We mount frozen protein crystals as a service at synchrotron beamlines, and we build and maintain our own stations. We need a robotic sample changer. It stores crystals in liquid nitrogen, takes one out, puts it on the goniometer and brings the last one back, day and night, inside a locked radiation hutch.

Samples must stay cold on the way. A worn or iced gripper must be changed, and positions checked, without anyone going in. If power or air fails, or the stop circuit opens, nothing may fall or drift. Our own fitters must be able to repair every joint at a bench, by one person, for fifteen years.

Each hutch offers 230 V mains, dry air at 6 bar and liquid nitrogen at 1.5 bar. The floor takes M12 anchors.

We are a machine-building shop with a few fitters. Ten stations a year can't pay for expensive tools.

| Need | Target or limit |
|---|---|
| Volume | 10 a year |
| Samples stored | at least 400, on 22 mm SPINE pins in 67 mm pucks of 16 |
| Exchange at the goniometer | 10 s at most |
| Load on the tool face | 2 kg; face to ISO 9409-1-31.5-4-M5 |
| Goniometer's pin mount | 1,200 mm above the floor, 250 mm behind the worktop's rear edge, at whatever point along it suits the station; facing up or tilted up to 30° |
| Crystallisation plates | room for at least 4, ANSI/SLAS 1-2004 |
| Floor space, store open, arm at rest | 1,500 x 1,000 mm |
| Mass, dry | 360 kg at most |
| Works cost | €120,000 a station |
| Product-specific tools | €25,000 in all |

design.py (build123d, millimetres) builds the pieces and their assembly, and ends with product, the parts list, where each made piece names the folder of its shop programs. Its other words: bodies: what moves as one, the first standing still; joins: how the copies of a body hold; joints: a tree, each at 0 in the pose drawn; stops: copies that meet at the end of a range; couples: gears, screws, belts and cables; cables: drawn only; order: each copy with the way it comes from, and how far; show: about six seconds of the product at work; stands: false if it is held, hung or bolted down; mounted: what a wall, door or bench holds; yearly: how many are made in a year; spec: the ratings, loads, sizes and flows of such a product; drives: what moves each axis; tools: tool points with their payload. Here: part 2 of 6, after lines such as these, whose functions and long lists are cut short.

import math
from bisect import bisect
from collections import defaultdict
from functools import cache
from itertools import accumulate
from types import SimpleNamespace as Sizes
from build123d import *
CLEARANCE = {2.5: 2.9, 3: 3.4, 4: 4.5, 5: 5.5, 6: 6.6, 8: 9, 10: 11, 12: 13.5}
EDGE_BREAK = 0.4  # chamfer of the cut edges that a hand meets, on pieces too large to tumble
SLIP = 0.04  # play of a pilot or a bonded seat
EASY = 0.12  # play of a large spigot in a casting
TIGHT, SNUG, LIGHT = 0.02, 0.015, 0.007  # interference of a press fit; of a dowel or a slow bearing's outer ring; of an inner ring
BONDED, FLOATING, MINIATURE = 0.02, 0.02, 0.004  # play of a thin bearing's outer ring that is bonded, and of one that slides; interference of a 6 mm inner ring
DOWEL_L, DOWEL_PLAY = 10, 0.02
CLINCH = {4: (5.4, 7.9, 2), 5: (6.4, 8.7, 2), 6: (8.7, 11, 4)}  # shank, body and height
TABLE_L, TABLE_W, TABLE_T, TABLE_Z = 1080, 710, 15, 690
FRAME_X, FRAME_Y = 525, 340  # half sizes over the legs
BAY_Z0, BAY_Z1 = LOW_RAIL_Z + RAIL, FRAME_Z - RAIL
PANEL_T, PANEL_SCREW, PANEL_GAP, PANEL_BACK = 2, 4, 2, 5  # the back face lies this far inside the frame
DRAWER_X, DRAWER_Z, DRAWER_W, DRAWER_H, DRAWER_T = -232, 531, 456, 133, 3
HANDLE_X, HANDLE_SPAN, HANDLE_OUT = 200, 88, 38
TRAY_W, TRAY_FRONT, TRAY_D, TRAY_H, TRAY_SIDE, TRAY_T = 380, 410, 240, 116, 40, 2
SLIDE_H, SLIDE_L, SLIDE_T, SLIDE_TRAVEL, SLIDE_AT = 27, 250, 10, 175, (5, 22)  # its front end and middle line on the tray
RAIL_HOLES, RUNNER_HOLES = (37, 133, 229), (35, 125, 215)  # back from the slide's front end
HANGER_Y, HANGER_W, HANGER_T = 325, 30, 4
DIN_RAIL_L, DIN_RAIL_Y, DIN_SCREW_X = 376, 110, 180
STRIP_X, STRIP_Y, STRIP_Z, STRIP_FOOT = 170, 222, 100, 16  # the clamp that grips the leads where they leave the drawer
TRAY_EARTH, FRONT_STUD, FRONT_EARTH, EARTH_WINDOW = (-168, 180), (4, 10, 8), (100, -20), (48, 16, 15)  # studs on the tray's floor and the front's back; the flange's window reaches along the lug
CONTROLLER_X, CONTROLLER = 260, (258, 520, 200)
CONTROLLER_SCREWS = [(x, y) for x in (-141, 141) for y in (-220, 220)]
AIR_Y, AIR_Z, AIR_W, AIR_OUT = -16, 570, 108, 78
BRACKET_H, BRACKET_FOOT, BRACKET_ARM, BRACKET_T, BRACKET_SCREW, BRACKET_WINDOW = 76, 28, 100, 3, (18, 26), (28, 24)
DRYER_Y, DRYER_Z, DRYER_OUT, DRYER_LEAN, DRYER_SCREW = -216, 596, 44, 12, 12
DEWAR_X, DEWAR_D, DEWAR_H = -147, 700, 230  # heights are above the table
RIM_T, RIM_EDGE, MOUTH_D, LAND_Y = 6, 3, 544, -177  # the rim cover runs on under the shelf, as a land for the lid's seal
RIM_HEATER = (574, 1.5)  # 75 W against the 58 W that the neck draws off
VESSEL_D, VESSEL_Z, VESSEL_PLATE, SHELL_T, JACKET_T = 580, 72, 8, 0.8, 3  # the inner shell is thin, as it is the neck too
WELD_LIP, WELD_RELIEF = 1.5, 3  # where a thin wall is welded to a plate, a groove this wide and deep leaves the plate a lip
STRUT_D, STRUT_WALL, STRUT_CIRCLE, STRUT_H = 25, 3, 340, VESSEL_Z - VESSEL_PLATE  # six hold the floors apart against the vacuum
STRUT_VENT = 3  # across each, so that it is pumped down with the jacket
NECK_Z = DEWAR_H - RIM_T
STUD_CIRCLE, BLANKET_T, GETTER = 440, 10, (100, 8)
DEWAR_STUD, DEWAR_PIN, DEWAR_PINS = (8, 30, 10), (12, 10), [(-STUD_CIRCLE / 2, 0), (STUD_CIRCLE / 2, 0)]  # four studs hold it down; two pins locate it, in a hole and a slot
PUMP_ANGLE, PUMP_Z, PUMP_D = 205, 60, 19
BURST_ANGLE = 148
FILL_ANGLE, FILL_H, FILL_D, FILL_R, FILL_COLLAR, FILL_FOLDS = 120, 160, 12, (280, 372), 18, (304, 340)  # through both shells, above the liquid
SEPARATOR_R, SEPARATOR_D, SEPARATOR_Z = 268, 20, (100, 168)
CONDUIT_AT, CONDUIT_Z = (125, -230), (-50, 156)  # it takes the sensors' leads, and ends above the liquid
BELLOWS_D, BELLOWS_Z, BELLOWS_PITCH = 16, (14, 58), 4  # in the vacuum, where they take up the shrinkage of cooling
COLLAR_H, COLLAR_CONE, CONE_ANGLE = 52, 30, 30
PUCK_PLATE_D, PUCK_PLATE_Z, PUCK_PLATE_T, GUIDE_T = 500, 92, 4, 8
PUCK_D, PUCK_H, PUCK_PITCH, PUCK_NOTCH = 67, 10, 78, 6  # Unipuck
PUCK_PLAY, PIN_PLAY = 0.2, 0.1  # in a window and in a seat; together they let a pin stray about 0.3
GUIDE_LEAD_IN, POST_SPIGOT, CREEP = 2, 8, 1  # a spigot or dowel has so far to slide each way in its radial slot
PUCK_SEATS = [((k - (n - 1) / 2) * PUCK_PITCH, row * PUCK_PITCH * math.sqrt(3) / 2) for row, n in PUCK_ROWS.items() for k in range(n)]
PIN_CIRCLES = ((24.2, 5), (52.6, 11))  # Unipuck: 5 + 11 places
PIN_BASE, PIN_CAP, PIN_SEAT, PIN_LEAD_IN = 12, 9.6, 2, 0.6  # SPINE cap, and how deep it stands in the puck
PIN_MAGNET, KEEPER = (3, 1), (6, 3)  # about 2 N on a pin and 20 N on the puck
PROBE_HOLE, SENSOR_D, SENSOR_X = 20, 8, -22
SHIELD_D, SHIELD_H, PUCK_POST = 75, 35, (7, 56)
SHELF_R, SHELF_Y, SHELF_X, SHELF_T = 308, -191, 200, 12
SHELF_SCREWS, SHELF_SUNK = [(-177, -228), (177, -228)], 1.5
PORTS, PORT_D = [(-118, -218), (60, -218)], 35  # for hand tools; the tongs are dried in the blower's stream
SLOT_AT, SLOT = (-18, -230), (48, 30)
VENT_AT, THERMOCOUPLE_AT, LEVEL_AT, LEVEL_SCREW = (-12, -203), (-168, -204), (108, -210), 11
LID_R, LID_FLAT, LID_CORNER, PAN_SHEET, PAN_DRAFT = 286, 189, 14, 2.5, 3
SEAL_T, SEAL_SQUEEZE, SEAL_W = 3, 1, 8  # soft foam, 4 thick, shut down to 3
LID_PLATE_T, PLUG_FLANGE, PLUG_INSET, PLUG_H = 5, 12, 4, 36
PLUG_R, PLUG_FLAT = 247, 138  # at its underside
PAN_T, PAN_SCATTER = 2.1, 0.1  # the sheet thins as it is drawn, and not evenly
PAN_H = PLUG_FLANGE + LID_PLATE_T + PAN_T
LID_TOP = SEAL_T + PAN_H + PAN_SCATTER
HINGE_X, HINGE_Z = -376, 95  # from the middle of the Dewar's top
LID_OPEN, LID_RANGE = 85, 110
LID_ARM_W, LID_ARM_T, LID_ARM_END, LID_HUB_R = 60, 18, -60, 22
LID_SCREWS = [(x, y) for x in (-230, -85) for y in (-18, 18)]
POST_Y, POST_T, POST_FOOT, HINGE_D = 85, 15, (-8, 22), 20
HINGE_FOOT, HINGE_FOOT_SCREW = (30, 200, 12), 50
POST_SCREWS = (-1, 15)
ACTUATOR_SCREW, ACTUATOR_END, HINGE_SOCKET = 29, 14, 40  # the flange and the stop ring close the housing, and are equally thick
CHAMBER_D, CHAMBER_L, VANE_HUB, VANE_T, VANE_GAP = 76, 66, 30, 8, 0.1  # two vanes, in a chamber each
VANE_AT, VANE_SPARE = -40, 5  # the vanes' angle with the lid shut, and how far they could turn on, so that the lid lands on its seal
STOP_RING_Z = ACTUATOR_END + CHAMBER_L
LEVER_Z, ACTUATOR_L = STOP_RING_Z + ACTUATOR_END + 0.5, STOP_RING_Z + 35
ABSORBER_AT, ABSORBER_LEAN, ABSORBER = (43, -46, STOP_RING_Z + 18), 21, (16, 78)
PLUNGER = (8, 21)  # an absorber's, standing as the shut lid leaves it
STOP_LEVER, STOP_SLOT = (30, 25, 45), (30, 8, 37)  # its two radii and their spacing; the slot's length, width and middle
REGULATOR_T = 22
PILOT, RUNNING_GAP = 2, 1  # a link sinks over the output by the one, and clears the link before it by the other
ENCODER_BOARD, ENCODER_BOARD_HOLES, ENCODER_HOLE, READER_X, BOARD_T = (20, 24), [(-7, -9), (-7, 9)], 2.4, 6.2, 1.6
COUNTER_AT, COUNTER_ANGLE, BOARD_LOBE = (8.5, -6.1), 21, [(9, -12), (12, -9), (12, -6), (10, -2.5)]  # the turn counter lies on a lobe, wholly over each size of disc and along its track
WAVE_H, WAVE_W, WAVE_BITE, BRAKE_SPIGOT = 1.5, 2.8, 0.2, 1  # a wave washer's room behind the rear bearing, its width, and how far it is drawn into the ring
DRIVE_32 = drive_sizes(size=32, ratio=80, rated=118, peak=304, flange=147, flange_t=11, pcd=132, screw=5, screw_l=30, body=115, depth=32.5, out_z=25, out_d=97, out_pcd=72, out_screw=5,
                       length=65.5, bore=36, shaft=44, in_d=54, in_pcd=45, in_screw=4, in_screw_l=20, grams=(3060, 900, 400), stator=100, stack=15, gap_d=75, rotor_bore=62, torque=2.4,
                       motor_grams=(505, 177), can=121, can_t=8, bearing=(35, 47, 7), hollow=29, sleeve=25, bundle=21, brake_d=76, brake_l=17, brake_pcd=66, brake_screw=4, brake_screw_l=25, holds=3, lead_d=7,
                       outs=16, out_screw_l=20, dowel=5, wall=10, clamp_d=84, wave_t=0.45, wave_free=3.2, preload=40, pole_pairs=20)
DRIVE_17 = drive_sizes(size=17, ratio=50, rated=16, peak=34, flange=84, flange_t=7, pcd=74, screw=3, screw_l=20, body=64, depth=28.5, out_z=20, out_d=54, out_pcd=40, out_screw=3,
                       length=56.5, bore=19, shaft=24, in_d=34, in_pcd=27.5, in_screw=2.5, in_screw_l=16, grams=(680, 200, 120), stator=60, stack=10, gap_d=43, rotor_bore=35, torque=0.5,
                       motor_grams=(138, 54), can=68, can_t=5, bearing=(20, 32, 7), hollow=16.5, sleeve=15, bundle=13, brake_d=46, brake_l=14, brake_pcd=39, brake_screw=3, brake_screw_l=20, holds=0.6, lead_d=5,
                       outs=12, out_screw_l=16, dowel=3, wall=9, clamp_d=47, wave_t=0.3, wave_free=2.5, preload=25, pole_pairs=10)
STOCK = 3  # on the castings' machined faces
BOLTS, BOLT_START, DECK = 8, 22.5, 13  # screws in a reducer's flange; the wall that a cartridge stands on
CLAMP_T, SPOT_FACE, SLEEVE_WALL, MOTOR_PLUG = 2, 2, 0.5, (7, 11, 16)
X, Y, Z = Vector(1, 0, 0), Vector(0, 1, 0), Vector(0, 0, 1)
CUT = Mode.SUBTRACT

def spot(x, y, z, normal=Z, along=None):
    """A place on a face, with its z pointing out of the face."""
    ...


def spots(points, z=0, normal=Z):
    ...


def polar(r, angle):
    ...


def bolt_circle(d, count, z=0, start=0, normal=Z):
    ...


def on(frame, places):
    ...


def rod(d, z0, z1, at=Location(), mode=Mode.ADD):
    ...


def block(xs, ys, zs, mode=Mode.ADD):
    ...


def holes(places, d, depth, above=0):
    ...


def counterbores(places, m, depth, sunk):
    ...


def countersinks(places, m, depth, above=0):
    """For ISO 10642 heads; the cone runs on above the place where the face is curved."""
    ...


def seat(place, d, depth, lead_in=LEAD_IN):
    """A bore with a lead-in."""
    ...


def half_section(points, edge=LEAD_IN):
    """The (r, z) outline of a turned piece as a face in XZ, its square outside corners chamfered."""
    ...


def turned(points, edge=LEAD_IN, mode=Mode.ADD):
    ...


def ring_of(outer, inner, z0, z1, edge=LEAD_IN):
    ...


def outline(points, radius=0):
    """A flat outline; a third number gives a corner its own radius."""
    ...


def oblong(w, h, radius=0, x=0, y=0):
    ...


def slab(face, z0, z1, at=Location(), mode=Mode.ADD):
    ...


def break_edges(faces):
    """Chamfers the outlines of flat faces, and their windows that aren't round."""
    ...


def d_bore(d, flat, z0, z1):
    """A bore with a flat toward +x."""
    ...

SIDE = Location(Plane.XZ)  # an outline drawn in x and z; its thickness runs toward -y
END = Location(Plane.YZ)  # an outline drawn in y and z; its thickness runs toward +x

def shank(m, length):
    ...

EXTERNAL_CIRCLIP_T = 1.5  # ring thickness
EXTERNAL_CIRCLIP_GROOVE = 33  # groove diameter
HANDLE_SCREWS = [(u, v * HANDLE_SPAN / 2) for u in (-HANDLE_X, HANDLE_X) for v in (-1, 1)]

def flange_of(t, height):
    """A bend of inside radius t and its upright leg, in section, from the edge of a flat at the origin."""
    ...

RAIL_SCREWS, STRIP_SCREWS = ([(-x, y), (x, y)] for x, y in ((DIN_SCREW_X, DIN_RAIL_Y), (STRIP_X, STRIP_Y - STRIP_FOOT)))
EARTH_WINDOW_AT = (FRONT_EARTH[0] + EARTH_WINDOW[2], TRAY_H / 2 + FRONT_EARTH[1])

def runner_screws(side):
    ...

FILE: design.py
def make_drawer_tray():
    """The floor runs from y = 0 backward; the front flange takes the handles' screws, and the sides those of the slides."""
    w = TRAY_W / 2
    with BuildPart() as tray:
        block((-w, w), (0, TRAY_D), (0, TRAY_T))
        slab(flange_of(TRAY_T, TRAY_H), -w, w, spot(0, 0, 0, -X, -Y))
        block((-TRAY_FRONT / 2, TRAY_FRONT / 2), (-2 * TRAY_T, -TRAY_T), (4 * TRAY_T, TRAY_H))
        slab(flange_of(TRAY_T, TRAY_SIDE), -TRAY_D, -10, spot(w, 0, 0, -Y, X))
        slab(flange_of(TRAY_T, TRAY_SIDE), 10, TRAY_D, spot(-w, 0, 0, Y, -X))
        holes([spot(u, -TRAY_T, TRAY_H / 2 + v, Y) for u, v in HANDLE_SCREWS] + runner_screws(-1) + runner_screws(1), CLEARANCE[4], TRAY_T)
        holes(spots(RAIL_SCREWS + STRIP_SCREWS, TRAY_T), CLINCH[4][0], TRAY_T)
        holes([spot(*TRAY_EARTH, TRAY_T)], 4, TRAY_T)
        slab(oblong(*EARTH_WINDOW[:2], 3, *EARTH_WINDOW_AT), TRAY_T, 2 * TRAY_T, SIDE, CUT)
    return tray.part


RAIL_THREADS, RUNNER_THREADS = spots([(-x, 0) for x in RAIL_HOLES], 0, -Z), spots([(-x, 0) for x in RUNNER_HOLES], SLIDE_T)


def make_slide_rail():
    """The cabinet's member, with its two rows of balls; x runs toward the front, z toward the drawer."""
    h = SLIDE_H / 2
    half = [(h, 0), (h, SLIDE_T - 1), (h - 3, SLIDE_T - 1), (h - 3, 8), (h - 4.5, 6), (h - 3, 4), (h - 1, 4), (h - 1, 1)]
    with BuildPart() as rail:
        slab(outline(half + [(-y, z) for y, z in reversed(half)]), -SLIDE_L, 0, END)
        block((-14, -10), (-3, 3), (1, 5.5))  # out-stop
        for place in RAIL_THREADS:
            rod(7, -3, 0, place)
        holes(RAIL_THREADS, 4, 3)
    return rail.part


def make_slide_runner():
    h = SLIDE_H / 2 - 3.1
    half = [(h, SLIDE_T), (h, 8), (h - 1.45, 6), (h, 4), (h, 3.2), (h - 2.5, 3.2), (h - 2.5, SLIDE_T - 1)]
    with BuildPart() as runner:
        slab(outline(half + [(-y, z) for y, z in reversed(half)]), 3 - SLIDE_L, 0, END)
        block((-18 - SLIDE_TRAVEL, -14 - SLIDE_TRAVEL), (-3, 3), (4.5, SLIDE_T - 1))  # it meets the out-stop
        for place in RUNNER_THREADS:
            rod(7, -3, 0, place)
        holes(RUNNER_THREADS, 4, 3)
    return runner.part


TRAY = Pos(DRAWER_X, PANEL_BACK - FRAME_Y - PANEL_T + 2 * TRAY_T, DRAWER_Z - TRAY_H / 2)
SLIDE_X, SLIDE_Y, SLIDE_Z = TRAY_W / 2 + 2 * TRAY_T + SLIDE_T, TRAY.position.Y + SLIDE_AT[0], TRAY.position.Z + SLIDE_AT[1]


def make_slide_hanger():
    """It hangs from the two side top rails; drawn in the cabinet's y and z."""
    a, b, low, high = HANGER_Y, HANGER_Y - HANGER_W, SLIDE_Z - 18, SLIDE_Z + 18
    with BuildPart() as hanger:
        slab(outline([(-a, BAY_Z1), (-a, low, 5), (a, low, 5), (a, BAY_Z1), (b, BAY_Z1), (b, high, 15), (-b, high, 15), (-b, BAY_Z1)]), 0, HANGER_T)
        holes(spots([(SLIDE_Y + y, SLIDE_Z) for y in RAIL_HOLES], HANGER_T), CLEARANCE[4], HANGER_T)
    return hanger.part


HANDLE_ENDS = spots([(0, -HANDLE_SPAN / 2), (0, HANDLE_SPAN / 2)], 0, -Z)


def make_handle():
    half = HANDLE_SPAN / 2
    with BuildPart() as handle:
        with BuildLine(Plane.YZ) as path:
            FilletPolyline((-half, 0), (-half, HANDLE_OUT), (half, HANDLE_OUT), (half, 0), radius=26)
        sweep(Pos(0, -half) * Face(Wire.make_circle(5)), path.line)
        holes(HANDLE_ENDS, 4, 9)
    return handle.part


def make_din_rail():
    """EN 60715 top hat, 35 x 7.5."""
    half = [(13.5, 0), (13.5, 6.5), (17.5, 6.5), (17.5, 7.5), (12.5, 7.5), (12.5, 1)]
    with BuildPart() as rail:
        slab(outline(half + [(-y, z) for y, z in reversed(half)]), -DIN_RAIL_L / 2, DIN_RAIL_L / 2, END)
        holes(spots([(-DIN_SCREW_X, 0), (DIN_SCREW_X, 0)], 1), CLEARANCE[4], 1)
    return rail.part


def make_cable_clamp():
    """Two foam jaws on feet, in the tray's coordinates."""
    front, back = STRIP_Y - 4, STRIP_Y + 4
    with BuildPart() as clamp:
        block((-STRIP_X - 8, STRIP_X + 8), (front, back), (STRIP_Z - 12, STRIP_Z + 12))
        block((8 - STRIP_X, STRIP_X - 8), (front, back), (STRIP_Z - 4, STRIP_Z + 4), CUT)
        for x, y in STRIP_SCREWS:
            block((x - 8, x + 8), (front, back), (TRAY_T, STRIP_Z))
            block((x - 8, x + 8), (y - 8, back), (TRAY_T, TRAY_T + 3))
        holes(spots(STRIP_SCREWS, TRAY_T + 3), CLEARANCE[4], 3)
    return clamp.part


def make_rail_module(width, height):
    """A case that clips on the top-hat rail, with a row of terminals on each shoulder."""
    half = [(50, 4), (50, height - 25), (30, height - 25), (30, height)]
    with BuildPart() as case:
        slab(outline(half + [(-y, z) for y, z in reversed(half)]), -width / 2, width / 2, END)
        slab(outline([(-17.5, 7.5), (-17.5, 6.5), (-17, 6.5), (-17.5, 4), (-17.5, 0), (17.5, 0), (17.5, 4), (17, 6.5), (17.5, 6.5), (17.5, 7.5)]), -width, width, END, CUT)
        holes(spots([(6 * k - width / 2 + 5, y) for k in range(int(width - 4) // 6) for y in (-40, 40)], height - 25), 3.5, 3)
    return case.part


def make_controller():
    w, d, h = CONTROLLER
    with BuildPart() as case:
        block((-w / 2, w / 2), (-d / 2, d / 2), (0, h))
        block((-w / 2 - 24, w / 2 + 24), (-d / 2 + 20, d / 2 - 20), (0, 3))
        holes(spots(CONTROLLER_SCREWS, 3), CLEARANCE[6], 3)
        block((70, 120), (170, 250), (h, h + 30))  # the arm's plug
        for k in range(8):
            block((-100, 40), (-220 + 22 * k, -210 + 22 * k), (h - 2, h), CUT)
    return case.part


def make_nitrogen_valve():
    """It sits on the fill pipe behind the Dewar, by a compression nut."""
    with BuildPart() as valve:
        rod(24, -20, 20)
        block((-18, 18), (-16, 16), (-50, -20))
        rod(36, 18, 70, spot(0, 0, -35, X))
        rod(FILL_D, 0, 20, mode=CUT)
    return valve.part


def make_air_bracket():
    """The arm lies in XY from x = 0; the foot stands up at the panel."""
    t, h = BRACKET_T, BRACKET_H / 2
    with BuildPart() as bracket:
        slab(outline([(2 * t, -h), (BRACKET_ARM, 8 - h, 5), (BRACKET_ARM, h - 8, 5), (2 * t, h)]), 0, t)
        slab(flange_of(t, BRACKET_FOOT), -h, h, spot(2 * t, 0, 0, Y, -X))
        holes([spot(t, v * BRACKET_SCREW[1], BRACKET_SCREW[0], X) for v in (-1, 1)], CLEARANCE[5], t)
        holes(spots([(AIR_OUT, -18), (AIR_OUT, 18)], t), CLEARANCE[4], t)
        slab(oblong(*BRACKET_WINDOW, 2, AIR_OUT), 0, t, mode=CUT)  # clears the G1/4 port
    return bracket.part


AIR_UNIT_THREADS = [spot(0, side * AIR_W / 2, v, Y * side) for side in (-1, 1) for v in (-18, 18)]


def make_air_unit():
    """Shut-off valve, filter regulator with bowl and knob, and gauge, along y."""
    w = AIR_W / 2
    with BuildPart() as unit:
        slab(oblong(50, 56, 6), 2, w, SIDE)
        slab(oblong(50, 56, 6), -w, 2, SIDE)
        slab(oblong(56, 62, 6), -3, 3, SIDE)
        rod(30, 28, 38, Pos(0, -27))
        block((-16, 16), (-31, -23), (38, 48))
        rod(32, 28, 72, Pos(0, 26))
        rod(36, -98, -28, Pos(0, 26))
        rod(16, -114, -98, Pos(0, 26))
        rod(18, 25, 36, spot(0, 26, 0, X))
        rod(42, 36, 54, spot(0, 26, 0, X))
        holes([spot(54, 26, 0, X)], 36, 2)
        holes(AIR_UNIT_THREADS, 4, 9)
        holes([spot(0, side * w, 0, Y * side) for side in (-1, 1)], 11.5, 12)
    return unit.part


DRYER_THREADS = [spot(-DRYER_OUT, 0, v * DRYER_SCREW, -X) for v in (-1, 1)]


def make_dryer():
    """A hot-air blower, nozzle up, on its wall foot."""
    with BuildPart() as dryer:
        body = half_section([(0, -128), (13, -128), (18, -118), (19, -36), (27, -24), (27, -23), (25.5, -23), (25.5, -22), (28, -22), (31, -14), (31, 10), (27, 18), (19, 30), (16, 62), (13, 62), (13, 30), (0, 30)], 0)
        lean = Rot(-DRYER_LEAN, 0, 0)
        revolve(lean * body, Axis((0, 0, 0), Plane(lean).z_dir))
        rod(9, -160, -128, lean)
        block((-DRYER_OUT, -20), (-13, 13), (-20, 20))
        holes(DRYER_THREADS, 5, 10)
        rod(11.5, 0, PANEL_T + 4, spot(-DRYER_OUT, 0, 0, -X))  # a cord grip, which guards the lead through the panel
        holes([spot(-DRYER_OUT, 0, 0, -X)], 7, 3, above=PANEL_T + 4)
    return dryer.part


def make_eye_bolt():
    """For handling the table plate alone."""
    with BuildPart() as bolt:
        turned([*shank(8, 13), (4, 0), (10, 0), (10, 6), (0, 6)], 0)
        with Locations(spot(0, 0, 21, Y)):
            Torus(14.5, 4.5)
    return bolt.part


FILL_OUTLET = Rot(0, 0, 28) * spot(0, 20, 26, Y)


def make_fill_valve():
    """The brass inlet valve on its mounting stud, with its relief valve beside it and its outlet toward the back."""
    with BuildPart() as valve:
        rod(16, -TABLE_T, 0)
        with BuildSketch():
            RegularPolygon(17, 6)
        extrude(amount=14)
        rod(22, 14, 44)
        rod(12, 44, 78)
        rod(16, 66, 72)
        rod(14, 0, 26, spot(0, 0, 28, -Y))
        rod(13, 20, 62, Pos(0, -24))
        rod(14, -20, 0, FILL_OUTLET)
        rod(8, 22, 78, mode=CUT)
        holes([FILL_OUTLET], 8, 20)
    return valve.part


# ---------------------------------------------------------------- Dewar
def rolled_shell(d, t, height):
    """Rolled from one strip; the seam, toward +y, is TIG welded."""
    rod(d, 0, height)
    rod(d - 2 * t, 0, height, mode=CUT)
    block((-0.1, 0.1), (0, d), (0, height), CUT)


FILL_LINE = Rot(0, 0, FILL_ANGLE) * spot(0, 0, FILL_H, X, Z)  # z runs outward, x up
JACKET_PORTS = [Rot(0, 0, angle) * spot(DEWAR_D / 2, 0, PUMP_Z, X, -Y) for angle in (PUMP_ANGLE, BURST_ANGLE)]


def make_outer_shell():
    with BuildPart() as shell:
        rolled_shell(DEWAR_D, JACKET_T, NECK_Z - VESSEL_PLATE)
        holes(JACKET_PORTS, PUMP_D + 0.4, 2 * JACKET_T)
        holes([FILL_LINE * Pos(0, 0, DEWAR_D / 2)], FILL_COLLAR + 0.4, 2 * JACKET_T)
    return shell.part


def make_inner_shell():
    with BuildPart() as shell:
        rolled_shell(VESSEL_D, SHELL_T, NECK_Z - VESSEL_Z)
        holes([Pos(0, 0, -VESSEL_Z) * FILL_LINE * Pos(0, 0, VESSEL_D / 2)], FILL_D + 0.2, 2 * SHELL_T)
    return shell.part


RELIEF_STEP = 2 * WELD_LIP + WELD_RELIEF  # from a seam's diameter to its groove's middle line
CONDUIT_RELIEF = (*CONDUIT_AT, FILL_D + 0.2 + RELIEF_STEP)
FLOOR_RELIEF, NECK_RELIEF = (0, 0, VESSEL_D - 2 * SHELL_T - 0.2 - RELIEF_STEP), (0, 0, VESSEL_D + 0.2 + RELIEF_STEP)


def weld_reliefs(circles, z):
    for x, y, d in circles:
        slab(Face(Wire.make_circle((d + WELD_RELIEF) / 2), [Wire.make_circle((d - WELD_RELIEF) / 2)]), z, z + WELD_RELIEF, Pos(x, y), CUT)


def make_vessel_floor(d, shell, reliefs, pins=()):
    """Its seams are welded from below."""
    with BuildPart() as floor:
        rod(d - 2 * shell - 0.2, 0, VESSEL_PLATE)
        holes(spots([CONDUIT_AT], VESSEL_PLATE), FILL_D + 0.2, VESSEL_PLATE)
        weld_reliefs(reliefs, 0)
        if pins:
            holes(spots(pins, VESSEL_PLATE), DEWAR_PIN[0], VESSEL_PLATE)
    return floor.part


def make_locating_pin():
    """Its head is seal welded inside the jacket; its tapered tip finds the table."""
    r, tip = (DEWAR_PIN[0] - DOWEL_PLAY) / 2, -DEWAR_PIN[1]
    with BuildPart() as pin:
        turned([(0, tip), (r - 2, tip), (r, tip + 4), (r, VESSEL_PLATE), (r + 3, VESSEL_PLATE), (r + 3, VESSEL_PLATE + 2), (0, VESSEL_PLATE + 2)], 0)
    return pin.part


def make_neck_ring():
    with BuildPart() as ring:
        ring_of(DEWAR_D, VESSEL_D + 0.2, 0, VESSEL_PLATE, 0)
        weld_reliefs([NECK_RELIEF], VESSEL_PLATE - WELD_RELIEF)
    return ring.part


def make_rim_cover():
    with BuildSketch() as mouth:
        Circle(MOUTH_D / 2)
        with Locations((0, LAND_Y)):
            Rectangle(MOUTH_D, MOUTH_D, align=(Align.CENTER, Align.MAX), mode=CUT)
        fillet([v for v in mouth.vertices() if abs(v.Y - LAND_Y) < 0.01], 10)
    with BuildPart() as ring:
        rod(DEWAR_D, 0, RIM_T)
        chamfer(ring.faces().sort_by(Axis.Z)[-1].edges(), RIM_EDGE)
        slab(mouth.sketch.face(), 0, RIM_T, mode=CUT)
        chamfer(ring.faces().sort_by(Axis.Z)[-1].inner_wires()[0].edges(), EDGE_BREAK)
        slab(oblong(SLOT[0] + 2, SLOT[1] + 2, 9, *SLOT_AT), 0, RIM_T, mode=CUT)
        slab(oblong(18, 34, 5, *LEVEL_AT), 0, RIM_T, mode=CUT)
        holes(spots(PORTS, RIM_T), PORT_D + 12, RIM_T)
        holes(spots([VENT_AT, THERMOCOUPLE_AT], RIM_T), 8, RIM_T)
        holes(spots(SHELF_SCREWS, RIM_T), 5, RIM_T)
    return ring.part


def make_rim_heater():
    with BuildPart() as heater:
        ring_of(RIM_HEATER[0], MOUTH_D, 0, RIM_HEATER[1], 0)
    return heater.part


def make_tube(d, wall, length):
    with BuildPart() as tube:
        ring_of(d, d - 2 * wall, 0, length, 0)
    return tube.part


def make_floor_strut():
    with BuildPart() as strut:
        ring_of(STRUT_D, STRUT_D - 2 * STRUT_WALL, 0, STRUT_H, 0)
        holes([spot(STRUT_D / 2, 0, STRUT_H / 2, X)], STRUT_VENT, STRUT_D)
    return strut.part


def folds(span):
    return [p for z in range(*span, BELLOWS_PITCH) for p in ((FILL_D / 2, z), (BELLOWS_D / 2, z + 1), (BELLOWS_D / 2, z + 2), (FILL_D / 2, z + 3))]


def make_bellows_tube():
    r, (low, high) = FILL_D / 2, CONDUIT_Z
    with BuildPart() as tube:
        turned([(r - 1, low), (r, low), *folds(BELLOWS_Z), (r, high), (r - 1, high)], 0)
    return tube.part


def make_fill_pipe():
    """Its collar is welded into the outer shell, and lets the folds pass that hole."""
    r, (near, far), shell = FILL_D / 2, FILL_R, DEWAR_D / 2
    with BuildPart() as pipe:
        turned([(r - 1, near), (r, near), *folds(FILL_FOLDS), (r, shell - 6), (FILL_COLLAR / 2, shell - 6), (FILL_COLLAR / 2, shell + 1), (r, shell + 1), (r, far), (r - 1, far)], 0)
    return pipe.part


def make_phase_separator():
    """The flash gas leaves through its sintered wall, and the liquid falls out below, beside the puck plate."""
    (low, high), upright = SEPARATOR_Z, spot(-FILL_H, 0, SEPARATOR_R, X)
    with BuildPart() as separator:
        rod(SEPARATOR_D, low, high, upright)
        rod(FILL_D + 3, SEPARATOR_R, FILL_R[0] + 6)
        rod(SEPARATOR_D - 4, low, high - 2, upright, CUT)
        rod(FILL_D - 2, SEPARATOR_R, FILL_R[0], mode=CUT)
        rod(FILL_D + 0.1, FILL_R[0], FILL_R[0] + 6, mode=CUT)
    return separator.part


def make_burst_disc():
    """It vents the jacket at 0.5 bar, should a weld leak liquid into the vacuum."""
    with BuildPart() as disc:
        turned([(8, -3), (PUMP_D / 2, -3), (PUMP_D / 2, 12), (16, 12), (16, 26), (8, 26), (8, 18), (0, 18), (0, 17), (8, 17)], 0)
    return disc.part


def make_lead_gland():
    """Potted round the leads, so that no cold gas falls into the cabinet."""
    with BuildPart() as gland:
        turned([(4.6, -12), (8, -12), (8, 0), (10, 0), (10, 14), (FILL_D / 2, 14), (FILL_D / 2, 0), (4.6, 0)], 0)
    return gland.part


def make_blanket():
    r, top = VESSEL_D / 2 + 0.15, NECK_Z - VESSEL_Z - 30
    with BuildPart() as blanket:
        turned([(0, -BLANKET_T), (r + BLANKET_T, -BLANKET_T), (r + BLANKET_T, top), (r, top), (r, 0), (GETTER[0] / 2 + 2, 0), (GETTER[0] / 2 + 2, -GETTER[1] - 0.5), (0, -GETTER[1] - 0.5)], 0)
        holes(spots([CONDUIT_AT]), BELLOWS_D + 4, BLANKET_T)
        holes([Pos(0, 0, -VESSEL_Z) * FILL_LINE * Pos(0, 0, r + BLANKET_T)], BELLOWS_D + 4, BLANKET_T + 1)
        holes(bolt_circle(STRUT_CIRCLE, 6), STRUT_D + 4, BLANKET_T)
    return blanket.part


def make_getter():
    with BuildPart() as getter:
        rod(GETTER[0], -GETTER[1], 0)
    return getter.part


def make_weld_stud(m, length, flange):
    with BuildPart() as stud:
        turned([*shank(m, length), (m / 2, -1), (flange / 2, -1), (flange / 2, 0), (0, 0)], 0)
    return stud.part


def make_pump_valve():
    """All-metal DN16 angle valve along z, its weld stub in the shell at z = 0."""
    with BuildPart() as valve:
        rod(PUMP_D, -3, 48)
        rod(38, 46, 80)
        rod(44, 62, 70)
        rod(14, 80, 92)
        rod(32, 90, 108)
        rod(PUMP_D, 0, 30, spot(0, 0, 58, X))
        rod(34, 26, 34, spot(0, 0, 58, X))
        rod(16, -3, 44, mode=CUT)
    return valve.part


def make_neck_collar():
    outer, top = VESSEL_D / 2 - SHELL_T - 0.1, MOUTH_D / 2
    inner = top - COLLAR_CONE * math.tan(math.radians(CONE_ANGLE))
    with BuildPart() as collar:
        turned([(inner, 0), (outer, 0), (outer, COLLAR_H), (top, COLLAR_H), (inner, COLLAR_H - COLLAR_CONE)], 0)
    return collar.part


def guide_screws():
    """The corners between the seats; three of them stand on posts, and three have dowels."""
    corners = {(round(x + u, 1), round(y + v, 1)) for x, y in PUCK_SEATS for u, v in (polar(PUCK_PITCH / math.sqrt(3), 30 + 60 * k) for k in range(6))}
    inside = sorted(p for p in corners if math.hypot(*p) < 230 and p[1] > -165)
    posts = [min(inside, key=lambda p: math.dist(p, polar(180, angle))) for angle in (90, 210, 330)]
    dowels = [min(set(inside) - set(posts), key=lambda p: math.dist(p, polar(180, angle))) for angle in (30, 150, 255)]
    return [p for p in inside if p not in posts + dowels], posts, dowels


def radial_slots(points, w, depth):
    """Three of these hold a disc centred and clocked, and let it shrink."""
    for x, y in points:
        slab(oblong(w + 2 * CREEP + SLIP, w + SLIP, w / 2), 0, depth, Pos(x, y) * Rot(0, 0, math.degrees(math.atan2(y, x))), CUT)


GUIDE_SCREWS, PLATE_POSTS, GUIDE_DOWELS = guide_screws()
PLATE_POST_H = PUCK_PLATE_Z - VESSEL_Z - VESSEL_PLATE


def make_puck_plate():
    """Magnetic stainless, oxidised black, as it stands in the liquid: each seat has a probing hole and a sensor. The posts' spigots locate it."""
    with BuildPart() as plate:
        rod(PUCK_PLATE_D, 0, PUCK_PLATE_T)
        holes(spots(PUCK_SEATS, PUCK_PLATE_T), PROBE_HOLE, PUCK_PLATE_T)
        holes(spots([(x + SENSOR_X, y) for x, y in PUCK_SEATS], PUCK_PLATE_T), SENSOR_D + 0.1, PUCK_PLATE_T)
        holes(spots(GUIDE_SCREWS, PUCK_PLATE_T), 4, PUCK_PLATE_T)
        holes(spots(GUIDE_DOWELS, PUCK_PLATE_T), 3 - SNUG, PUCK_PLATE_T)
        radial_slots(PLATE_POSTS, POST_SPIGOT, PUCK_PLATE_T)
    return plate.part


def notched(grown=0):
    """A puck's outline, or, grown all round, its window's."""
    r, depth = PUCK_D / 2 + grown, PUCK_NOTCH / 2 - grown
    with BuildSketch() as plan:
        Circle(r)
        with Locations((PUCK_D / 2 + 2, 0)):
            SlotOverall(2 * depth + 4, 2 * depth, mode=CUT)
        fillet([v for v in plan.vertices() if v.X > 0 and abs(math.hypot(v.X, v.Y) - r) < 0.01], 1.5 + grown)
    return plan.sketch.face()


def make_puck_guide():
    """29 milled windows with a lead-in, each with a finger for the puck's notch. It shrinks more than the plate, so its screw holes are wide."""
    window = notched(PUCK_PLAY / 2)
    with BuildPart() as guide:
        with BuildSketch():
            Circle(PUCK_PLATE_D / 2)
            with Locations(*PUCK_SEATS):
                add(window, mode=CUT)
        extrude(amount=GUIDE_T)
        chamfer([edge for wire in guide.faces().sort_by(Axis.Z)[-1].inner_wires() for edge in wire.edges()], GUIDE_LEAD_IN)
        holes(spots(GUIDE_SCREWS, GUIDE_T), CLEARANCE[5], GUIDE_T)
        holes(spots(PLATE_POSTS, GUIDE_T), CLEARANCE[6], GUIDE_T)
        radial_slots(GUIDE_DOWELS, 3, GUIDE_T)
    return guide.part


def make_plate_post():
    top = PLATE_POST_H + PUCK_PLATE_T - 0.5
    with BuildPart() as post:
        turned([(2.5, 0), (12, 0), (12, PLATE_POST_H), (POST_SPIGOT / 2, PLATE_POST_H), (POST_SPIGOT / 2, top), (2.5, top)])
    return post.part


def make_centre_pin():
    r = PROBE_HOLE / 2 - 0.1
    with BuildPart() as pin:
        turned([(0, 0), (14, 0), (14, PLATE_POST_H), (r, PLATE_POST_H), (r, PLATE_POST_H + PUCK_PLATE_T - 0.5), (0, PLATE_POST_H + PUCK_PLATE_T - 0.5)])
    return pin.part


def make_puck_sensor():
    with BuildPart() as sensor:
        turned([(0, -6), (5.5, -6), (5.5, 0), (SENSOR_D / 2, 0), (SENSOR_D / 2, PUCK_PLATE_T - 0.3), (0, PUCK_PLATE_T - 0.3)], 0)
    return sensor.part


PIN_PLACES = [p for d, count in PIN_CIRCLES for p in bolt_circle(d, count, PUCK_H - PIN_SEAT, 180)]
KEEPER_PLACES = bolt_circle(40, 3, 0, 60, -Z)


def make_puck():
    with BuildPart() as puck:
        slab(notched(), 0, PUCK_H)
        for place in PIN_PLACES:
            seat(place * Pos(0, 0, PIN_SEAT), PIN_BASE + PIN_PLAY, PIN_SEAT, PIN_LEAD_IN)
        for places, (d, depth) in ((PIN_PLACES, PIN_MAGNET), (KEEPER_PLACES, KEEPER)):
            holes(places, d + 0.1, depth)
        countersinks([spot(0, 0, 0, -Z)], 4, PUCK_H)
    return puck.part


def make_puck_post():
    d, length = PUCK_POST
    with BuildPart() as post:
        turned([(0, 0), (d / 2, 0), (d / 2, length), (0, length)])
        holes([spot(0, 0, 0, -Z)], 4, 9)
    return post.part


def make_magnet(d, height):
    with BuildPart() as magnet:
        rod(d, 0, height)
    return magnet.part

def make_sample_pin():
    """SPINE: 22 mm from the cap's base to the loop."""
    base, cap = PIN_BASE / 2, PIN_CAP / 2
    with BuildPart() as pin:
        turned([(0, 0), (base, 0), (base, 2.5), (cap, 2.5), (cap, 6), (1, 8), (0.35, 8), (0.35, 22), (0, 22)], 0)
    return pin.part


LEVEL_SCREWS = [(LEVEL_AT[0], LEVEL_AT[1] + v * LEVEL_SCREW) for v in (-1, 1)]


def make_port_shelf():
    with BuildPart() as shelf:
        with BuildSketch() as plan:
            Circle(SHELF_R)
            with Locations((0, SHELF_Y)):
                Rectangle(2 * SHELF_X, SHELF_R, align=(Align.CENTER, Align.MAX), mode=Mode.INTERSECT)
            fillet(plan.vertices(), 4)
        extrude(amount=SHELF_T)
        slab(oblong(*SLOT, 8, *SLOT_AT), 0, SHELF_T, mode=CUT)  # the tongs soak through here
        for place in spots(PORTS, SHELF_T):
            seat(place, PORT_D, SHELF_T)
        holes([spot(*VENT_AT, SHELF_T)], 8, SHELF_T)
        holes([spot(*THERMOCOUPLE_AT, SHELF_T)], 5, SHELF_T)
        counterbores(spots(SHELF_SCREWS, SHELF_T), 5, SHELF_T, SHELF_SUNK)
        holes(spots(LEVEL_SCREWS, SHELF_T), CLEARANCE[4], SHELF_T)
    return shelf.part


CLIP_Z = -SHELF_T - 0.2 - EXTERNAL_CIRCLIP_T


def make_port_bush(bore, height):
    """It is pressed in, and a DIN 471 circlip under the shelf keeps it there when it is cold and wet."""
    r, groove = (PORT_D + 3 * TIGHT) / 2, EXTERNAL_CIRCLIP_GROOVE / 2
    top, low = CLIP_Z + EXTERNAL_CIRCLIP_T + 0.1, CLIP_Z - 3
    with BuildPart() as bush:
        turned([(bore / 2, low), (r, low), (r, CLIP_Z), (groove, CLIP_Z), (groove, top), (r, top), (r, 0), (27, 0), (27, height), (bore / 2 + 3, height), (bore / 2, height - 3)], 0.5)
    return bush.part


def make_thermocouple():
    tip = -SHELF_T - RIM_T - 2
    with BuildPart() as probe:
        turned([(0, tip), (2, tip), (2, 1 - SHELF_T), (2.5, 1 - SHELF_T), (2.5, 0), (9, 0), (9, 8), (5, 12), (5, 20), (1.5, 22), (1.5, 74), (0, 74)], 0)
    return probe.part


LEVEL_THREADS = spots([(0, -LEVEL_SCREW), (0, LEVEL_SCREW)])


def make_level_probe():
    with BuildPart() as probe:
        slab(oblong(16, 32, 4), -10, 0)
        rod(8, -122, -10)
        holes(LEVEL_THREADS, 4, 9)
    return probe.part


# ---------------------------------------------------------------- lid; drawn shut, from the middle of the Dewar's top
def lid_outline(radius, flat, corner):
    with BuildSketch() as plan:
        Circle(radius)
        with Locations((0, -flat)):
            Rectangle(2 * radius, radius, align=(Align.CENTER, Align.MAX), mode=CUT)
        fillet([v for v in plan.vertices() if abs(v.Y + flat) < 0.01], corner)
    return plan.sketch.face()


def lid_inset(by):
    return lid_outline(LID_R - by, LID_FLAT - by, max(LID_CORNER - by, 3))


@cache
def pan_form(wall):
    """The lid's pan as a solid, less a wall: its inside is the forming tool."""
    height = PAN_H - wall
    with BuildPart() as form:
        loft([lid_inset(wall), Pos(0, 0, height) * lid_inset(wall + height * math.tan(math.radians(PAN_DRAFT)))], ruled=True)
        fillet(form.faces().sort_by(Axis.Z)[-1].edges(), 5 - wall)
    return form.part


def make_lid_pan():
    with BuildPart() as pan:
        add(pan_form(0))
        add(pan_form(PAN_T), mode=CUT)
        holes(spots(LID_SCREWS, PAN_H), CLEARANCE[5], PAN_T)
    return pan.part


def make_lid_plate():
    with BuildPart() as plate:
        slab(lid_inset(8), 0, LID_PLATE_T)
        holes(spots(LID_SCREWS, LID_PLATE_T), 4, LID_PLATE_T)
    return plate.part


PLUG_SPREAD = PLUG_H * math.tan(math.radians(CONE_ANGLE))


def make_lid_plug():
    with BuildPart() as plug:
        slab(lid_inset(PLUG_INSET), 0, PLUG_FLANGE)
        loft([Pos(0, 0, -PLUG_H) * lid_outline(PLUG_R, PLUG_FLAT, 3), lid_outline(PLUG_R + PLUG_SPREAD, PLUG_FLAT + PLUG_SPREAD, 3 + PLUG_SPREAD)], ruled=True)
    return plug.part


def make_lid_seal():
    with BuildPart() as seal:
        slab(lid_inset(PLUG_INSET), -SEAL_SQUEEZE, SEAL_T)
        slab(lid_inset(PLUG_INSET + SEAL_W), -SEAL_SQUEEZE, SEAL_T, mode=CUT)
    return seal.part


def make_lid_arm():
    """From the hinge's axis."""
    r, foot, end = LID_HUB_R, LID_TOP - HINGE_Z, LID_ARM_END - HINGE_X
    with BuildPart() as arm:
        slab(outline([(-r, r, r - 2), (-r, -r, 12), (75, foot, 8), (end, foot), (end, foot + LID_ARM_T, 4), (105, foot + LID_ARM_T, 20), (r, r, 20)]), -LID_ARM_W / 2, LID_ARM_W / 2, SIDE)
        break_edges(arm.faces().filter_by(Axis.Y))
        seat(spot(0, -LID_ARM_W / 2, 0, -Y), HINGE_D, LID_ARM_W)
        holes([spot(0, 0, r)], 6 - SNUG, 2 * r + 20)  # cross pin
        holes(spots([(x - HINGE_X, y) for x, y in LID_SCREWS], foot + LID_ARM_T), CLEARANCE[4], LID_ARM_T)
    return arm.part


POST_H = DEWAR_H + HINGE_Z - HINGE_FOOT[2]
ACTUATOR_SCREWS = [(u * ACTUATOR_SCREW, v * ACTUATOR_SCREW) for u in (-1, 1) for v in (-1, 1)]


def make_hinge_post(side):
    """Drawn in XY from the hinge's axis; the bearing goes in from the face that looks at the other post. Its foot is milled square to the bore."""
    back, front = POST_FOOT
    inner = spot(0, 0, POST_T * (side > 0), Z * side)
    with BuildPart() as post:
        slab(outline([(back, -POST_H), (front, -POST_H), (front, -95, 20), (40, -45, 10), (40, 40, 8), (-40, 40, 8), (-40, -110, 10), (back, -215, 20)]), 0, POST_T)
        break_edges(post.faces().filter_by(Axis.Z))
        seat(inner, 42 - SNUG, 12)
        holes([inner], 36, POST_T)
        if side < 0:
            holes(spots(ACTUATOR_SCREWS, POST_T), CLEARANCE[6], POST_T)
        holes([spot(x, -POST_H, POST_T / 2, -Y) for x in POST_SCREWS], 6, 18)
    return post.part


HINGE_FOOT_X = sum(POST_FOOT) / 2
HINGE_FOOT_SUNK = spots([(x, side * (POST_Y + POST_T / 2)) for x in POST_SCREWS for side in (-1, 1)], 0, -Z)
HINGE_FOOT_BOLTS = [(HINGE_FOOT_X, side * HINGE_FOOT_SCREW) for side in (-1, 1)]


def make_hinge_foot():
    w, length, t = HINGE_FOOT
    with BuildPart() as foot:
        slab(oblong(w, length + 4, 3, HINGE_FOOT_X), 0, t)
        countersinks(HINGE_FOOT_SUNK, 6, t)
        holes(spots(HINGE_FOOT_BOLTS, t), CLEARANCE[8], t)
    return foot.part


HINGE_END = POST_Y + POST_T + HINGE_SOCKET


def make_hinge_shaft():
    r = (HINGE_D - TIGHT) / 2
    with BuildPart() as shaft:
        turned([(0, -POST_Y - POST_T), (r, -POST_Y - POST_T), (r, HINGE_END), (0, HINGE_END)], 0.8)
        block((r - 2, HINGE_D), (-HINGE_D, HINGE_D), (POST_Y + POST_T, HINGE_END), CUT)  # the actuator drives on this flat
        holes([spot(0, r, 0, Y)], 6, HINGE_D)
    return shaft.part


def make_spacer(outer, bore, length):
    with BuildPart() as spacer:
        ring_of(outer, bore, 0, length)
    return spacer.part


LID_VALVE_AT, LID_VALVE_SCREWS = Pos(-18, 42), [(-10, 12), (10, 12)]
LID_VALVE_THREADS = on(LID_VALVE_AT, [spot(x, 0, z, Y) for x, z in LID_VALVE_SCREWS])


def make_lid_actuator():
    """Fluted vane housing in two halves, with a square flange, a stop ring and two shock absorbers; along z from its mounting face.
    The closing lid's lever runs onto the absorber toward the Dewar. Right back, the vanes lie on the buffered walls between the chambers."""
    (x, y, z), (d, length) = ABSORBER_AT, ABSORBER
    seam, half_wall = ACTUATOR_END + CHAMBER_L / 2, (180 - LID_RANGE - VANE_SPARE) / 2
    with BuildPart() as case:
        slab(oblong(76, 76, 6), 0, ACTUATOR_END)
        with BuildSketch(Plane.XY.offset(ACTUATOR_END)):
            RegularPolygon(42, 8, major_radius=False, rotation=22.5)
        extrude(amount=CHAMBER_L)
        holes(bolt_circle(94, 8, STOP_RING_Z - 4, 22.5), 11, CHAMBER_L - 16)  # flutes
        turned([(41, seam - 0.5), (47, seam - 0.5), (47, seam + 0.5), (41, seam + 0.5)], 0, CUT)  # seam
        for place in bolt_circle(88, 4, ACTUATOR_END, 45):
            rod(13, 0, 10, place)  # the housing's bolts
        block((-36, 0), (20, 42), (4, 56))
        rod(88, STOP_RING_Z, STOP_RING_Z + ACTUATOR_END)
        with BuildSketch(Plane.XY.offset(ACTUATOR_END)):
            Circle(CHAMBER_D / 2)
            with PolarLocations(VANE_T / 2 / math.sin(math.radians(half_wall)), 2, VANE_AT + LID_RANGE + half_wall):
                Polygon((0, 0), polar(CHAMBER_D, -half_wall), polar(CHAMBER_D, half_wall), align=None, mode=CUT)
        extrude(amount=CHAMBER_L, mode=CUT)
        for side in (-1, 1):
            at = Pos(side * x, y, z) * Rot(0, 0, -side * ABSORBER_LEAN)
            slab(oblong(24, 22, 3), -11, 11, at)
            slab(oblong(34, 18, 0, -side * 20), -11, -4, at)
            rod(d, 0, length, at * spot(0, 0, 0, -Y))
            rod(PLUNGER[0], 0, PLUNGER[1], at * spot(0, 0, 0, Y))
            holes([at * Pos(0, 0, 11)], 9, 3)  # its clamping screw
        rod(VANE_HUB + 2 * VANE_GAP, 0, LEVER_Z, mode=CUT)
        holes(spots(ACTUATOR_SCREWS, 0, -Z), 6, 12)
        holes(LID_VALVE_THREADS, 4, 9)
    return case.part


def make_lid_vane():
    """The actuator's hollow shaft with its two vanes, and the stop lever on its end."""
    hub, nose, reach = STOP_LEVER
    with BuildSketch() as lever:
        Circle(hub)
        with Locations((reach, 0)):
            Circle(nose)
        make_hull()
    with BuildPart() as vane:
        slab(lever.sketch.face(), LEVER_Z, ACTUATOR_L)
        rod(VANE_HUB, 0.5, ACTUATOR_L)
        with BuildSketch(Plane.XY.offset(ACTUATOR_END + VANE_GAP)):
            Rectangle(CHAMBER_D, VANE_T, rotation=VANE_AT)
            Circle(CHAMBER_D / 2 - VANE_GAP, mode=Mode.INTERSECT)
        extrude(amount=CHAMBER_L - 2 * VANE_GAP)
        rod(24, ACTUATOR_L, ACTUATOR_L + 5)
        d_bore(HINGE_D + 0.02, HINGE_D / 2 - 2, 0, HINGE_SOCKET + 1)
        holes([spot(0, 0, ACTUATOR_L + 5)], 8, 4)
        slab(oblong(*STOP_SLOT[:2], 3.9, STOP_SLOT[2]), ACTUATOR_L - 8, ACTUATOR_L, mode=CUT)
    return vane.part


def make_lid_regulator():
    """A sandwich plate under the valve: it holds the closing line at 1.5 bar, and lets the opening line and the exhaust pass."""
    setting = spot(-20, REGULATOR_T / 2, 30, -X)
    with BuildPart() as regulator:
        block((-20, 20), (0, REGULATOR_T), (4, 56))
        rod(16, 0, 5, setting)
        rod(6, 5, 10, setting)  # its screw is sealed once set
        holes([spot(x, REGULATOR_T, z, Y) for x, z in LID_VALVE_SCREWS], CLEARANCE[4], REGULATOR_T)
    return regulator.part


def make_lid_valve():
    """5/3 valve with throttles and load-holding checks; it stands on y = 0."""
    with BuildPart() as valve:
        block((-20, 20), (0, 16), (4, 56))
        block((-20, 20), (16, 74), (20, 40))
        rod(12, 74, 92, spot(0, 0, 30, Y))
        rod(14, 40, 48, Pos(-4, 44))
        holes([spot(x, 16, z, Y) for x, z in LID_VALVE_SCREWS], CLEARANCE[4], 16)
    return valve.part


# ---------------------------------------------------------------- joint cartridges, axes 1 to 4
def flange_bolts(s, z):
    return bolt_circle(s.pcd, BOLTS, z, BOLT_START)


def under_bolts(s, z):
    """The large reducer's flange is tapped between its plain holes, for screws from the motor's side."""
    return bolt_circle(s.pcd, BOLTS, z, 0, -Z)


def output_bolts(s, z):
    return bolt_circle(s.out_pcd, s.outs, z, 180 / s.outs)


def output_dowel(s, z, normal=Z):
    return spot(s.out_pcd / 2, 0, z, normal)


def input_bolts(s, z):
    return bolt_circle(s.in_pcd, 4, z, 45, -Z)


def brake_bolts(s, z):
    return bolt_circle(s.brake_pcd, 3, z, 60, -Z)


def carrier_bolts(s, z):
    return bolt_circle(s.brake_pcd, 3, z, 0, -Z)


def lead_hole(s, out=0):
    return polar((s.stator + s.gap_d) / 4 + out, 60)


def plug_place(s):
    return Pos(*lead_hole(s, 1.2)) * Rot(0, 0, 60) * spot(0, 0, s.back_z, -Z)


def board_place(s):
    return spot(-s.board_r, 0, s.board_z, -Z)


def make_reducer_housing(s):
    r, f, hub, pocket = s.body / 2, s.flange / 2, s.shaft / 2 + 0.45, s.out_d / 2 + 0.45
    with BuildPart() as case:
        turned([(hub, -s.depth), (r, -s.depth), (r, 0), (f, 0), (f, s.flange_t), (r, s.flange_t), (r, s.rim_z), (pocket, s.rim_z), (pocket, 2), (hub, 2)], 0.5)
        holes(flange_bolts(s, s.flange_t), CLEARANCE[s.screw], s.flange_t)
        if s is DRIVE_32:
            holes(under_bolts(s, 0), s.screw, s.flange_t)
    return case.part


def make_reducer_output(s):
    """The inner ring of the crossed roller bearing, which carries the flexspline."""
    with BuildPart() as disc:
        ring_of(s.out_d, s.shaft + 0.9, 2.3, s.out_z, 0.5)
        holes(output_bolts(s, s.out_z), s.out_screw, 2 * s.out_screw)
        holes([output_dowel(s, s.out_z)], s.dowel + DOWEL_PLAY, DOWEL_L / 2 + 1)
    return disc.part


def make_reducer_input(s):
    """The hollow shaft of the wave generator."""
    with BuildPart() as shaft:
        turned([(s.bore / 2, s.in_z), (s.in_d / 2, s.in_z), (s.in_d / 2, -s.depth - 0.4), (s.shaft / 2, -s.depth - 0.4), (s.shaft / 2, s.out_z + 1), (s.bore / 2, s.out_z + 1)])
        holes(input_bolts(s, s.in_z), s.in_screw, 5.3)
    return shaft.part


def make_stator(s):
    outer, inner, top = s.stator / 2, s.gap_d / 2, s.stack_z + s.stack
    with BuildPart() as stator:
        turned([(inner, s.stack_z), (inner + 1.3, s.stack_z), (inner + 2.3, s.stack_z - 5), (outer - 3.2, s.stack_z - 5), (outer - 2.2, s.stack_z), (outer, s.stack_z),
                (outer, top), (outer - 2.2, top), (outer - 3.2, top + 5), (inner + 2.3, top + 5), (inner + 1.3, top), (inner, top)])
        for z in (s.stack_z - 5, top + 5):
            with Locations((0, 0, z)):
                with PolarLocations((outer + inner) / 2, 12):
                    Box(outer - inner + 2, 1, 7, mode=CUT)  # between the coils
    return stator.part


def make_rotor(s):
    with BuildPart() as rotor:
        ring_of(s.gap_d - 1.2, s.rotor_bore, s.stack_z - 2, s.stack_z + s.stack + 2)
        with Locations((0, 0, s.stack_z + s.stack / 2)):
            with PolarLocations(s.gap_d / 2 - 0.6, 14):
                Box(5, 0.6, s.stack + 4, mode=CUT)  # between the magnets
    return rotor.part


def make_motor_housing(s):
    """Steel, so that the bearing's seat keeps its fit when the motor is hot. The reducer locates the rotor, so the seat is a plain bore in which the outer ring slides."""
    can, back, seat_r = (s.can - EASY) / 2, s.stator / 2 + (2 if s is DRIVE_17 else 3), (s.bearing[1] + FLOATING) / 2
    body, stator, pilot, pilot_z = (s.body + SLIP) / 2, (s.stator + SLIP) / 2, s.bearing[1] / 2 + BRAKE_SPIGOT, s.back_z + BRAKE_SPIGOT + 0.2
    with BuildPart() as housing:
        turned([(body, 0), (s.flange / 2, 0), (s.flange / 2, -s.can_t), (can, -s.can_t), (can, -s.depth - 6), (back, -s.depth - 6), (back, s.back_z), (pilot, s.back_z), (pilot, pilot_z),
                (seat_r, pilot_z), (seat_r, s.wall_z), (stator - 1.5, s.wall_z), (stator - 1.5, s.stack_z), (stator, s.stack_z), (stator, -s.depth - 1), (body, -s.depth - 1)])
        holes(flange_bolts(s, 0) + under_bolts(s, -s.can_t) * (s is DRIVE_32), CLEARANCE[s.screw], s.can_t)
        holes(brake_bolts(s, s.back_z), s.brake_screw, s.wall_z - s.back_z)
        holes([spot(*lead_hole(s), s.back_z, -Z)], s.lead_d - 1, s.wall_z - s.back_z)
    return housing.part


def make_rotor_shaft(s):
    collar, socket, seat_r, journal, end = s.rotor_bore / 2 + 2, (s.in_d + SLIP) / 2, (s.rotor_bore - SLIP) / 2, (s.journal + LIGHT) / 2, s.stack_z - 2
    with BuildPart() as shaft:
        turned([(s.hollow / 2, s.in_z), (socket, s.in_z), (socket, s.in_z + 3), (collar, s.in_z + 3), (collar, s.in_z - 4), (seat_r, s.in_z - 4), (seat_r, end),
                (s.journal / 2 + 1, end), (s.journal / 2 + 1, s.wall_z), (journal, s.wall_z), (journal, s.disc_z), (s.hollow / 2, s.disc_z)], 0.3)
        counterbores(input_bolts(s, end), s.in_screw, s.in_z - end, s.in_z - end - s.in_screw_l + 4.5)
        block((s.flat, s.journal), (-s.journal, s.journal), (s.disc_z, s.back_z), CUT)  # brake hub and code disc drive on this flat
    return shaft.part


def make_brake_body(s):
    """Friction flange, armature and coil; the wave washer lies in its centring spigot, and its back is tapped for an encoder."""
    bore, pocket, nest, top = s.journal / 2 + 3.5, s.brake_pcd / 2 - 3, s.bearing[1] / 2, s.back_z + BRAKE_SPIGOT
    spigot = nest + BRAKE_SPIGOT - SLIP / 2
    with BuildPart() as brake:
        turned([(bore, s.back_z), (nest, s.back_z), (nest, top), (spigot, top), (spigot, s.back_z), (s.brake_d / 2, s.back_z), (s.brake_d / 2, s.brake_z), (bore, s.brake_z),
                (bore, s.back_z - 5.2), (pocket, s.back_z - 5.2), (pocket, s.back_z - 2), (bore, s.back_z - 2)], 0.3)
        holes(brake_bolts(s, s.brake_z), CLEARANCE[s.brake_screw], s.brake_l)
        holes(carrier_bolts(s, s.brake_z), 3, 7)
    return brake.part


def make_wave_washer(s):
    """Three waves; it presses the floating outer ring toward the rotor."""
    outer, wave = s.bearing[1] / 2 - 0.2, (WAVE_H + WAVE_BITE - s.wave_t) / 2
    rim = lambda r: Edge.make_spline([Vector(*polar(r, angle), s.back_z + wave + wave * math.cos(math.radians(3 * angle))) for angle in range(0, 360, 10)], periodic=True)
    with BuildPart() as washer:
        extrude(Face.make_surface_from_curves(rim(outer - WAVE_W), rim(outer)), s.wave_t, dir=Z)
    return washer.part


def make_brake_disc(s):
    with BuildPart() as disc:
        rod(s.journal + 6, s.back_z - 9, s.back_z - 0.5)
        rod(s.brake_pcd - 7, s.back_z - 5.1, s.back_z - 2.1)
        d_bore(s.journal + SLIP, s.flat + SLIP / 2, s.brake_z, s.back_z)
    return disc.part


def make_code_disc(s):
    with BuildPart() as disc:
        rod(s.journal + 5, s.disc_z, s.disc_z + 5)
        rod(s.disc_d, s.disc_z, s.disc_z + 1)
        d_bore(s.journal + SLIP, s.flat + SLIP / 2, s.disc_z, s.disc_z + 5)
    return disc.part


ENCODER_OUTLINE = [(u * ENCODER_BOARD[0] / 2, v * ENCODER_BOARD[1] / 2) for u, v in ((1, 1), (-1, 1), (-1, -1))] + BOARD_LOBE


def make_encoder_carrier(s):
    """Three lugs centre it on the brake. It carries the reading board in a pocket, and the cables' sleeve in its hub."""
    top, r, board, lug = s.carrier_z + 2.5, s.sleeve / 2, board_place(s), s.brake_d / 2 + 0.1
    (w, h), mouth = ENCODER_BOARD, s.carrier_z - 3
    pocket = Face(outline(ENCODER_OUTLINE).outer_wire().offset_2d(0.25, Kind.INTERSECTION))
    with BuildPart() as carrier:
        rod(s.disc_d + 4, s.carrier_z, top)
        slab(oblong(s.board_r + 13, h + 6, 3, -(s.board_r + 13) / 2), s.carrier_z, top)
        slab(oblong(10, h + 6, 3, -s.board_r - 8), top, s.disc_z)
        rod(s.sleeve + 3.6, mouth, s.disc_z - 1)
        for k in range(3):
            side = [(0, s.carrier_z), (lug + 2.5, s.carrier_z), (lug + 2.5, s.brake_z + 3), (lug + 0.6, s.brake_z + 3), (lug, s.brake_z + 2), (lug, s.brake_z),
                    (s.disc_d / 2 + 1, s.brake_z), (s.disc_d / 2 + 1, top), (0, top)]
            slab(outline(side), -3.5, 3.5, Rot(0, 0, 120 * k) * SIDE)
        for place in on(board, spots(ENCODER_BOARD_HOLES)):
            rod(5.5, -8, 0, place)
        rod(s.can - 0.8, mouth, s.brake_z + 3, mode=Mode.INTERSECT)  # it passes the link's bore
        turned([(0, mouth), (r + 0.5, mouth), (r - SLEEVE_WALL, mouth + 1), (r - SLEEVE_WALL, mouth + 1.5), (r + 0.05, mouth + 1.5), (r + 0.05, s.disc_z), (0, s.disc_z)], 0, CUT)
        holes(carrier_bolts(s, s.carrier_z), CLEARANCE[3], s.brake_z - s.carrier_z)
        holes(on(board, spots(ENCODER_BOARD_HOLES)), 1.8, 8)
        slab(pocket, 0, 6, board, CUT)
        slab((pocket - oblong(w, 2 * h, x=-w / 2 - 3)).face(), -2, 0, board, CUT)  # the readers look through here
    return carrier.part


def make_cable_sleeve(s):
    """It stands still inside the spinning shafts, held at both ends."""
    with BuildPart() as sleeve:
        ring_of(s.sleeve, s.sleeve - 2 * SLEEVE_WALL, s.carrier_z - 1.5, s.link_z - 2.5, 0)
    return sleeve.part


def make_sleeve_bush(s):
    """Pressed flush into the link, under the harness clamp; it turns on the sleeve's far end."""
    r, bore, relief, low = s.shaft / 2 + 1 + 1.5 * TIGHT, s.sleeve / 2 + 0.1, s.bundle / 2 + 5.3, s.out_z + 1.5
    with BuildPart() as bush:
        turned([(bore, low), (r, low), (r, s.link_z), (relief, s.link_z), (relief, s.link_z - 2.5), (bore, s.link_z - 2.5)])
    return bush.part


def make_motor_plug():
    """A keyed six-pole plug on its header, which is potted over the stator's leads."""
    w, length, h = MOTOR_PLUG
    with BuildPart() as plug:
        slab(oblong(w, length, 1), 0, h / 2)
        slab(oblong(w - 1, length - 1, 1), h / 2, h)
    return plug.part


def make_encoder_board():
    with BuildPart() as board:
        slab(outline(ENCODER_OUTLINE), 0, BOARD_T)
        holes(spots(ENCODER_BOARD_HOLES, BOARD_T), ENCODER_HOLE, BOARD_T)
    return board.part


def make_v_ring(s):
    """It is about 2 % under the housing's size, and its lip is drawn 0.5 into the link that it wipes."""
    r, low, lip = s.body / 2, s.flange_t + s.screw + 0.3, s.out_z - PILOT + 0.5
    bore = r - min(0.02 * r, 0.95)
    with BuildPart() as seal:
        turned([(bore, low), (r + 3.5, low), (r + 3.5, low + 2.5), (r + 1.3, low + 2.8), (r + 4, lip - 0.6), (r + 3.6, lip), (r, low + 3.6), (bore, low + 3.2)], 0)
    return seal.part


def make_harness_clamp(s):
    """A steel ring under the heads of the output's screws. It holds the harness where it enters the link, so that no plug takes the pull."""
    with BuildPart() as clamp:
        ring_of(s.clamp_d, s.bundle + 5, 0, CLAMP_T, 0)
        holes(output_bolts(s, CLAMP_T), CLEARANCE[s.out_screw], CLAMP_T)
    return clamp.part


def make_clamp_bush(s):
    """Slit rubber; the clamp's hole shuts it on the taped harness."""
    r, top = s.bundle / 2, CLAMP_T + 2
    with BuildPart() as bush:
        turned([(r, -2), (r + 5, -2), (r + 5, 0), (r + 2.5, 0), (r + 2.5, CLAMP_T), (r + 5, CLAMP_T), (r + 5, top), (r, top)])
    return bush.part


def cartridge_seat(s, at, tapped=True):
    """The counterbore, bore and threads that a cartridge stands in; at is the reducer's seat."""
    rod(s.flange + 1, -s.can_t, s.out_z + STOCK, at, CUT)
    seat(at * Pos(0, 0, -s.can_t), s.can, DECK + 6)
    if tapped:
        holes(on(at, flange_bolts(s, -s.can_t)), s.screw, DECK + 6)


def output_holes(s, at=Location()):
    holes(on(at, output_bolts(s, s.link_z)), CLEARANCE[s.out_screw], s.wall)
    holes([at * output_dowel(s, s.link_z)], s.dowel - SNUG, s.wall)


def output_seat(s, at):
    """The pilot recess, the holes and the spot face by which a link bolts to a reducer's output."""
    seat(at * spot(0, 0, s.out_z - PILOT, -Z), s.out_d + SLIP, PILOT)
    holes([at * spot(0, 0, s.out_z, -Z)], s.shaft + 2, s.wall)
    rod(s.clamp_d + 1, s.link_z, s.link_z + SPOT_FACE + 1, at, CUT)
    output_holes(s, at)


def hub_face(hub):
    return hub.s.out_z - PILOT + hub.ring


def hub_bolts(hub, z):
    return bolt_circle(hub.pcd, hub.count, z, 180 / hub.count, -Z)


def hub_heads(hub):
    return hub_bolts(hub, hub.s.out_z - PILOT + hub.screw + 0.5)
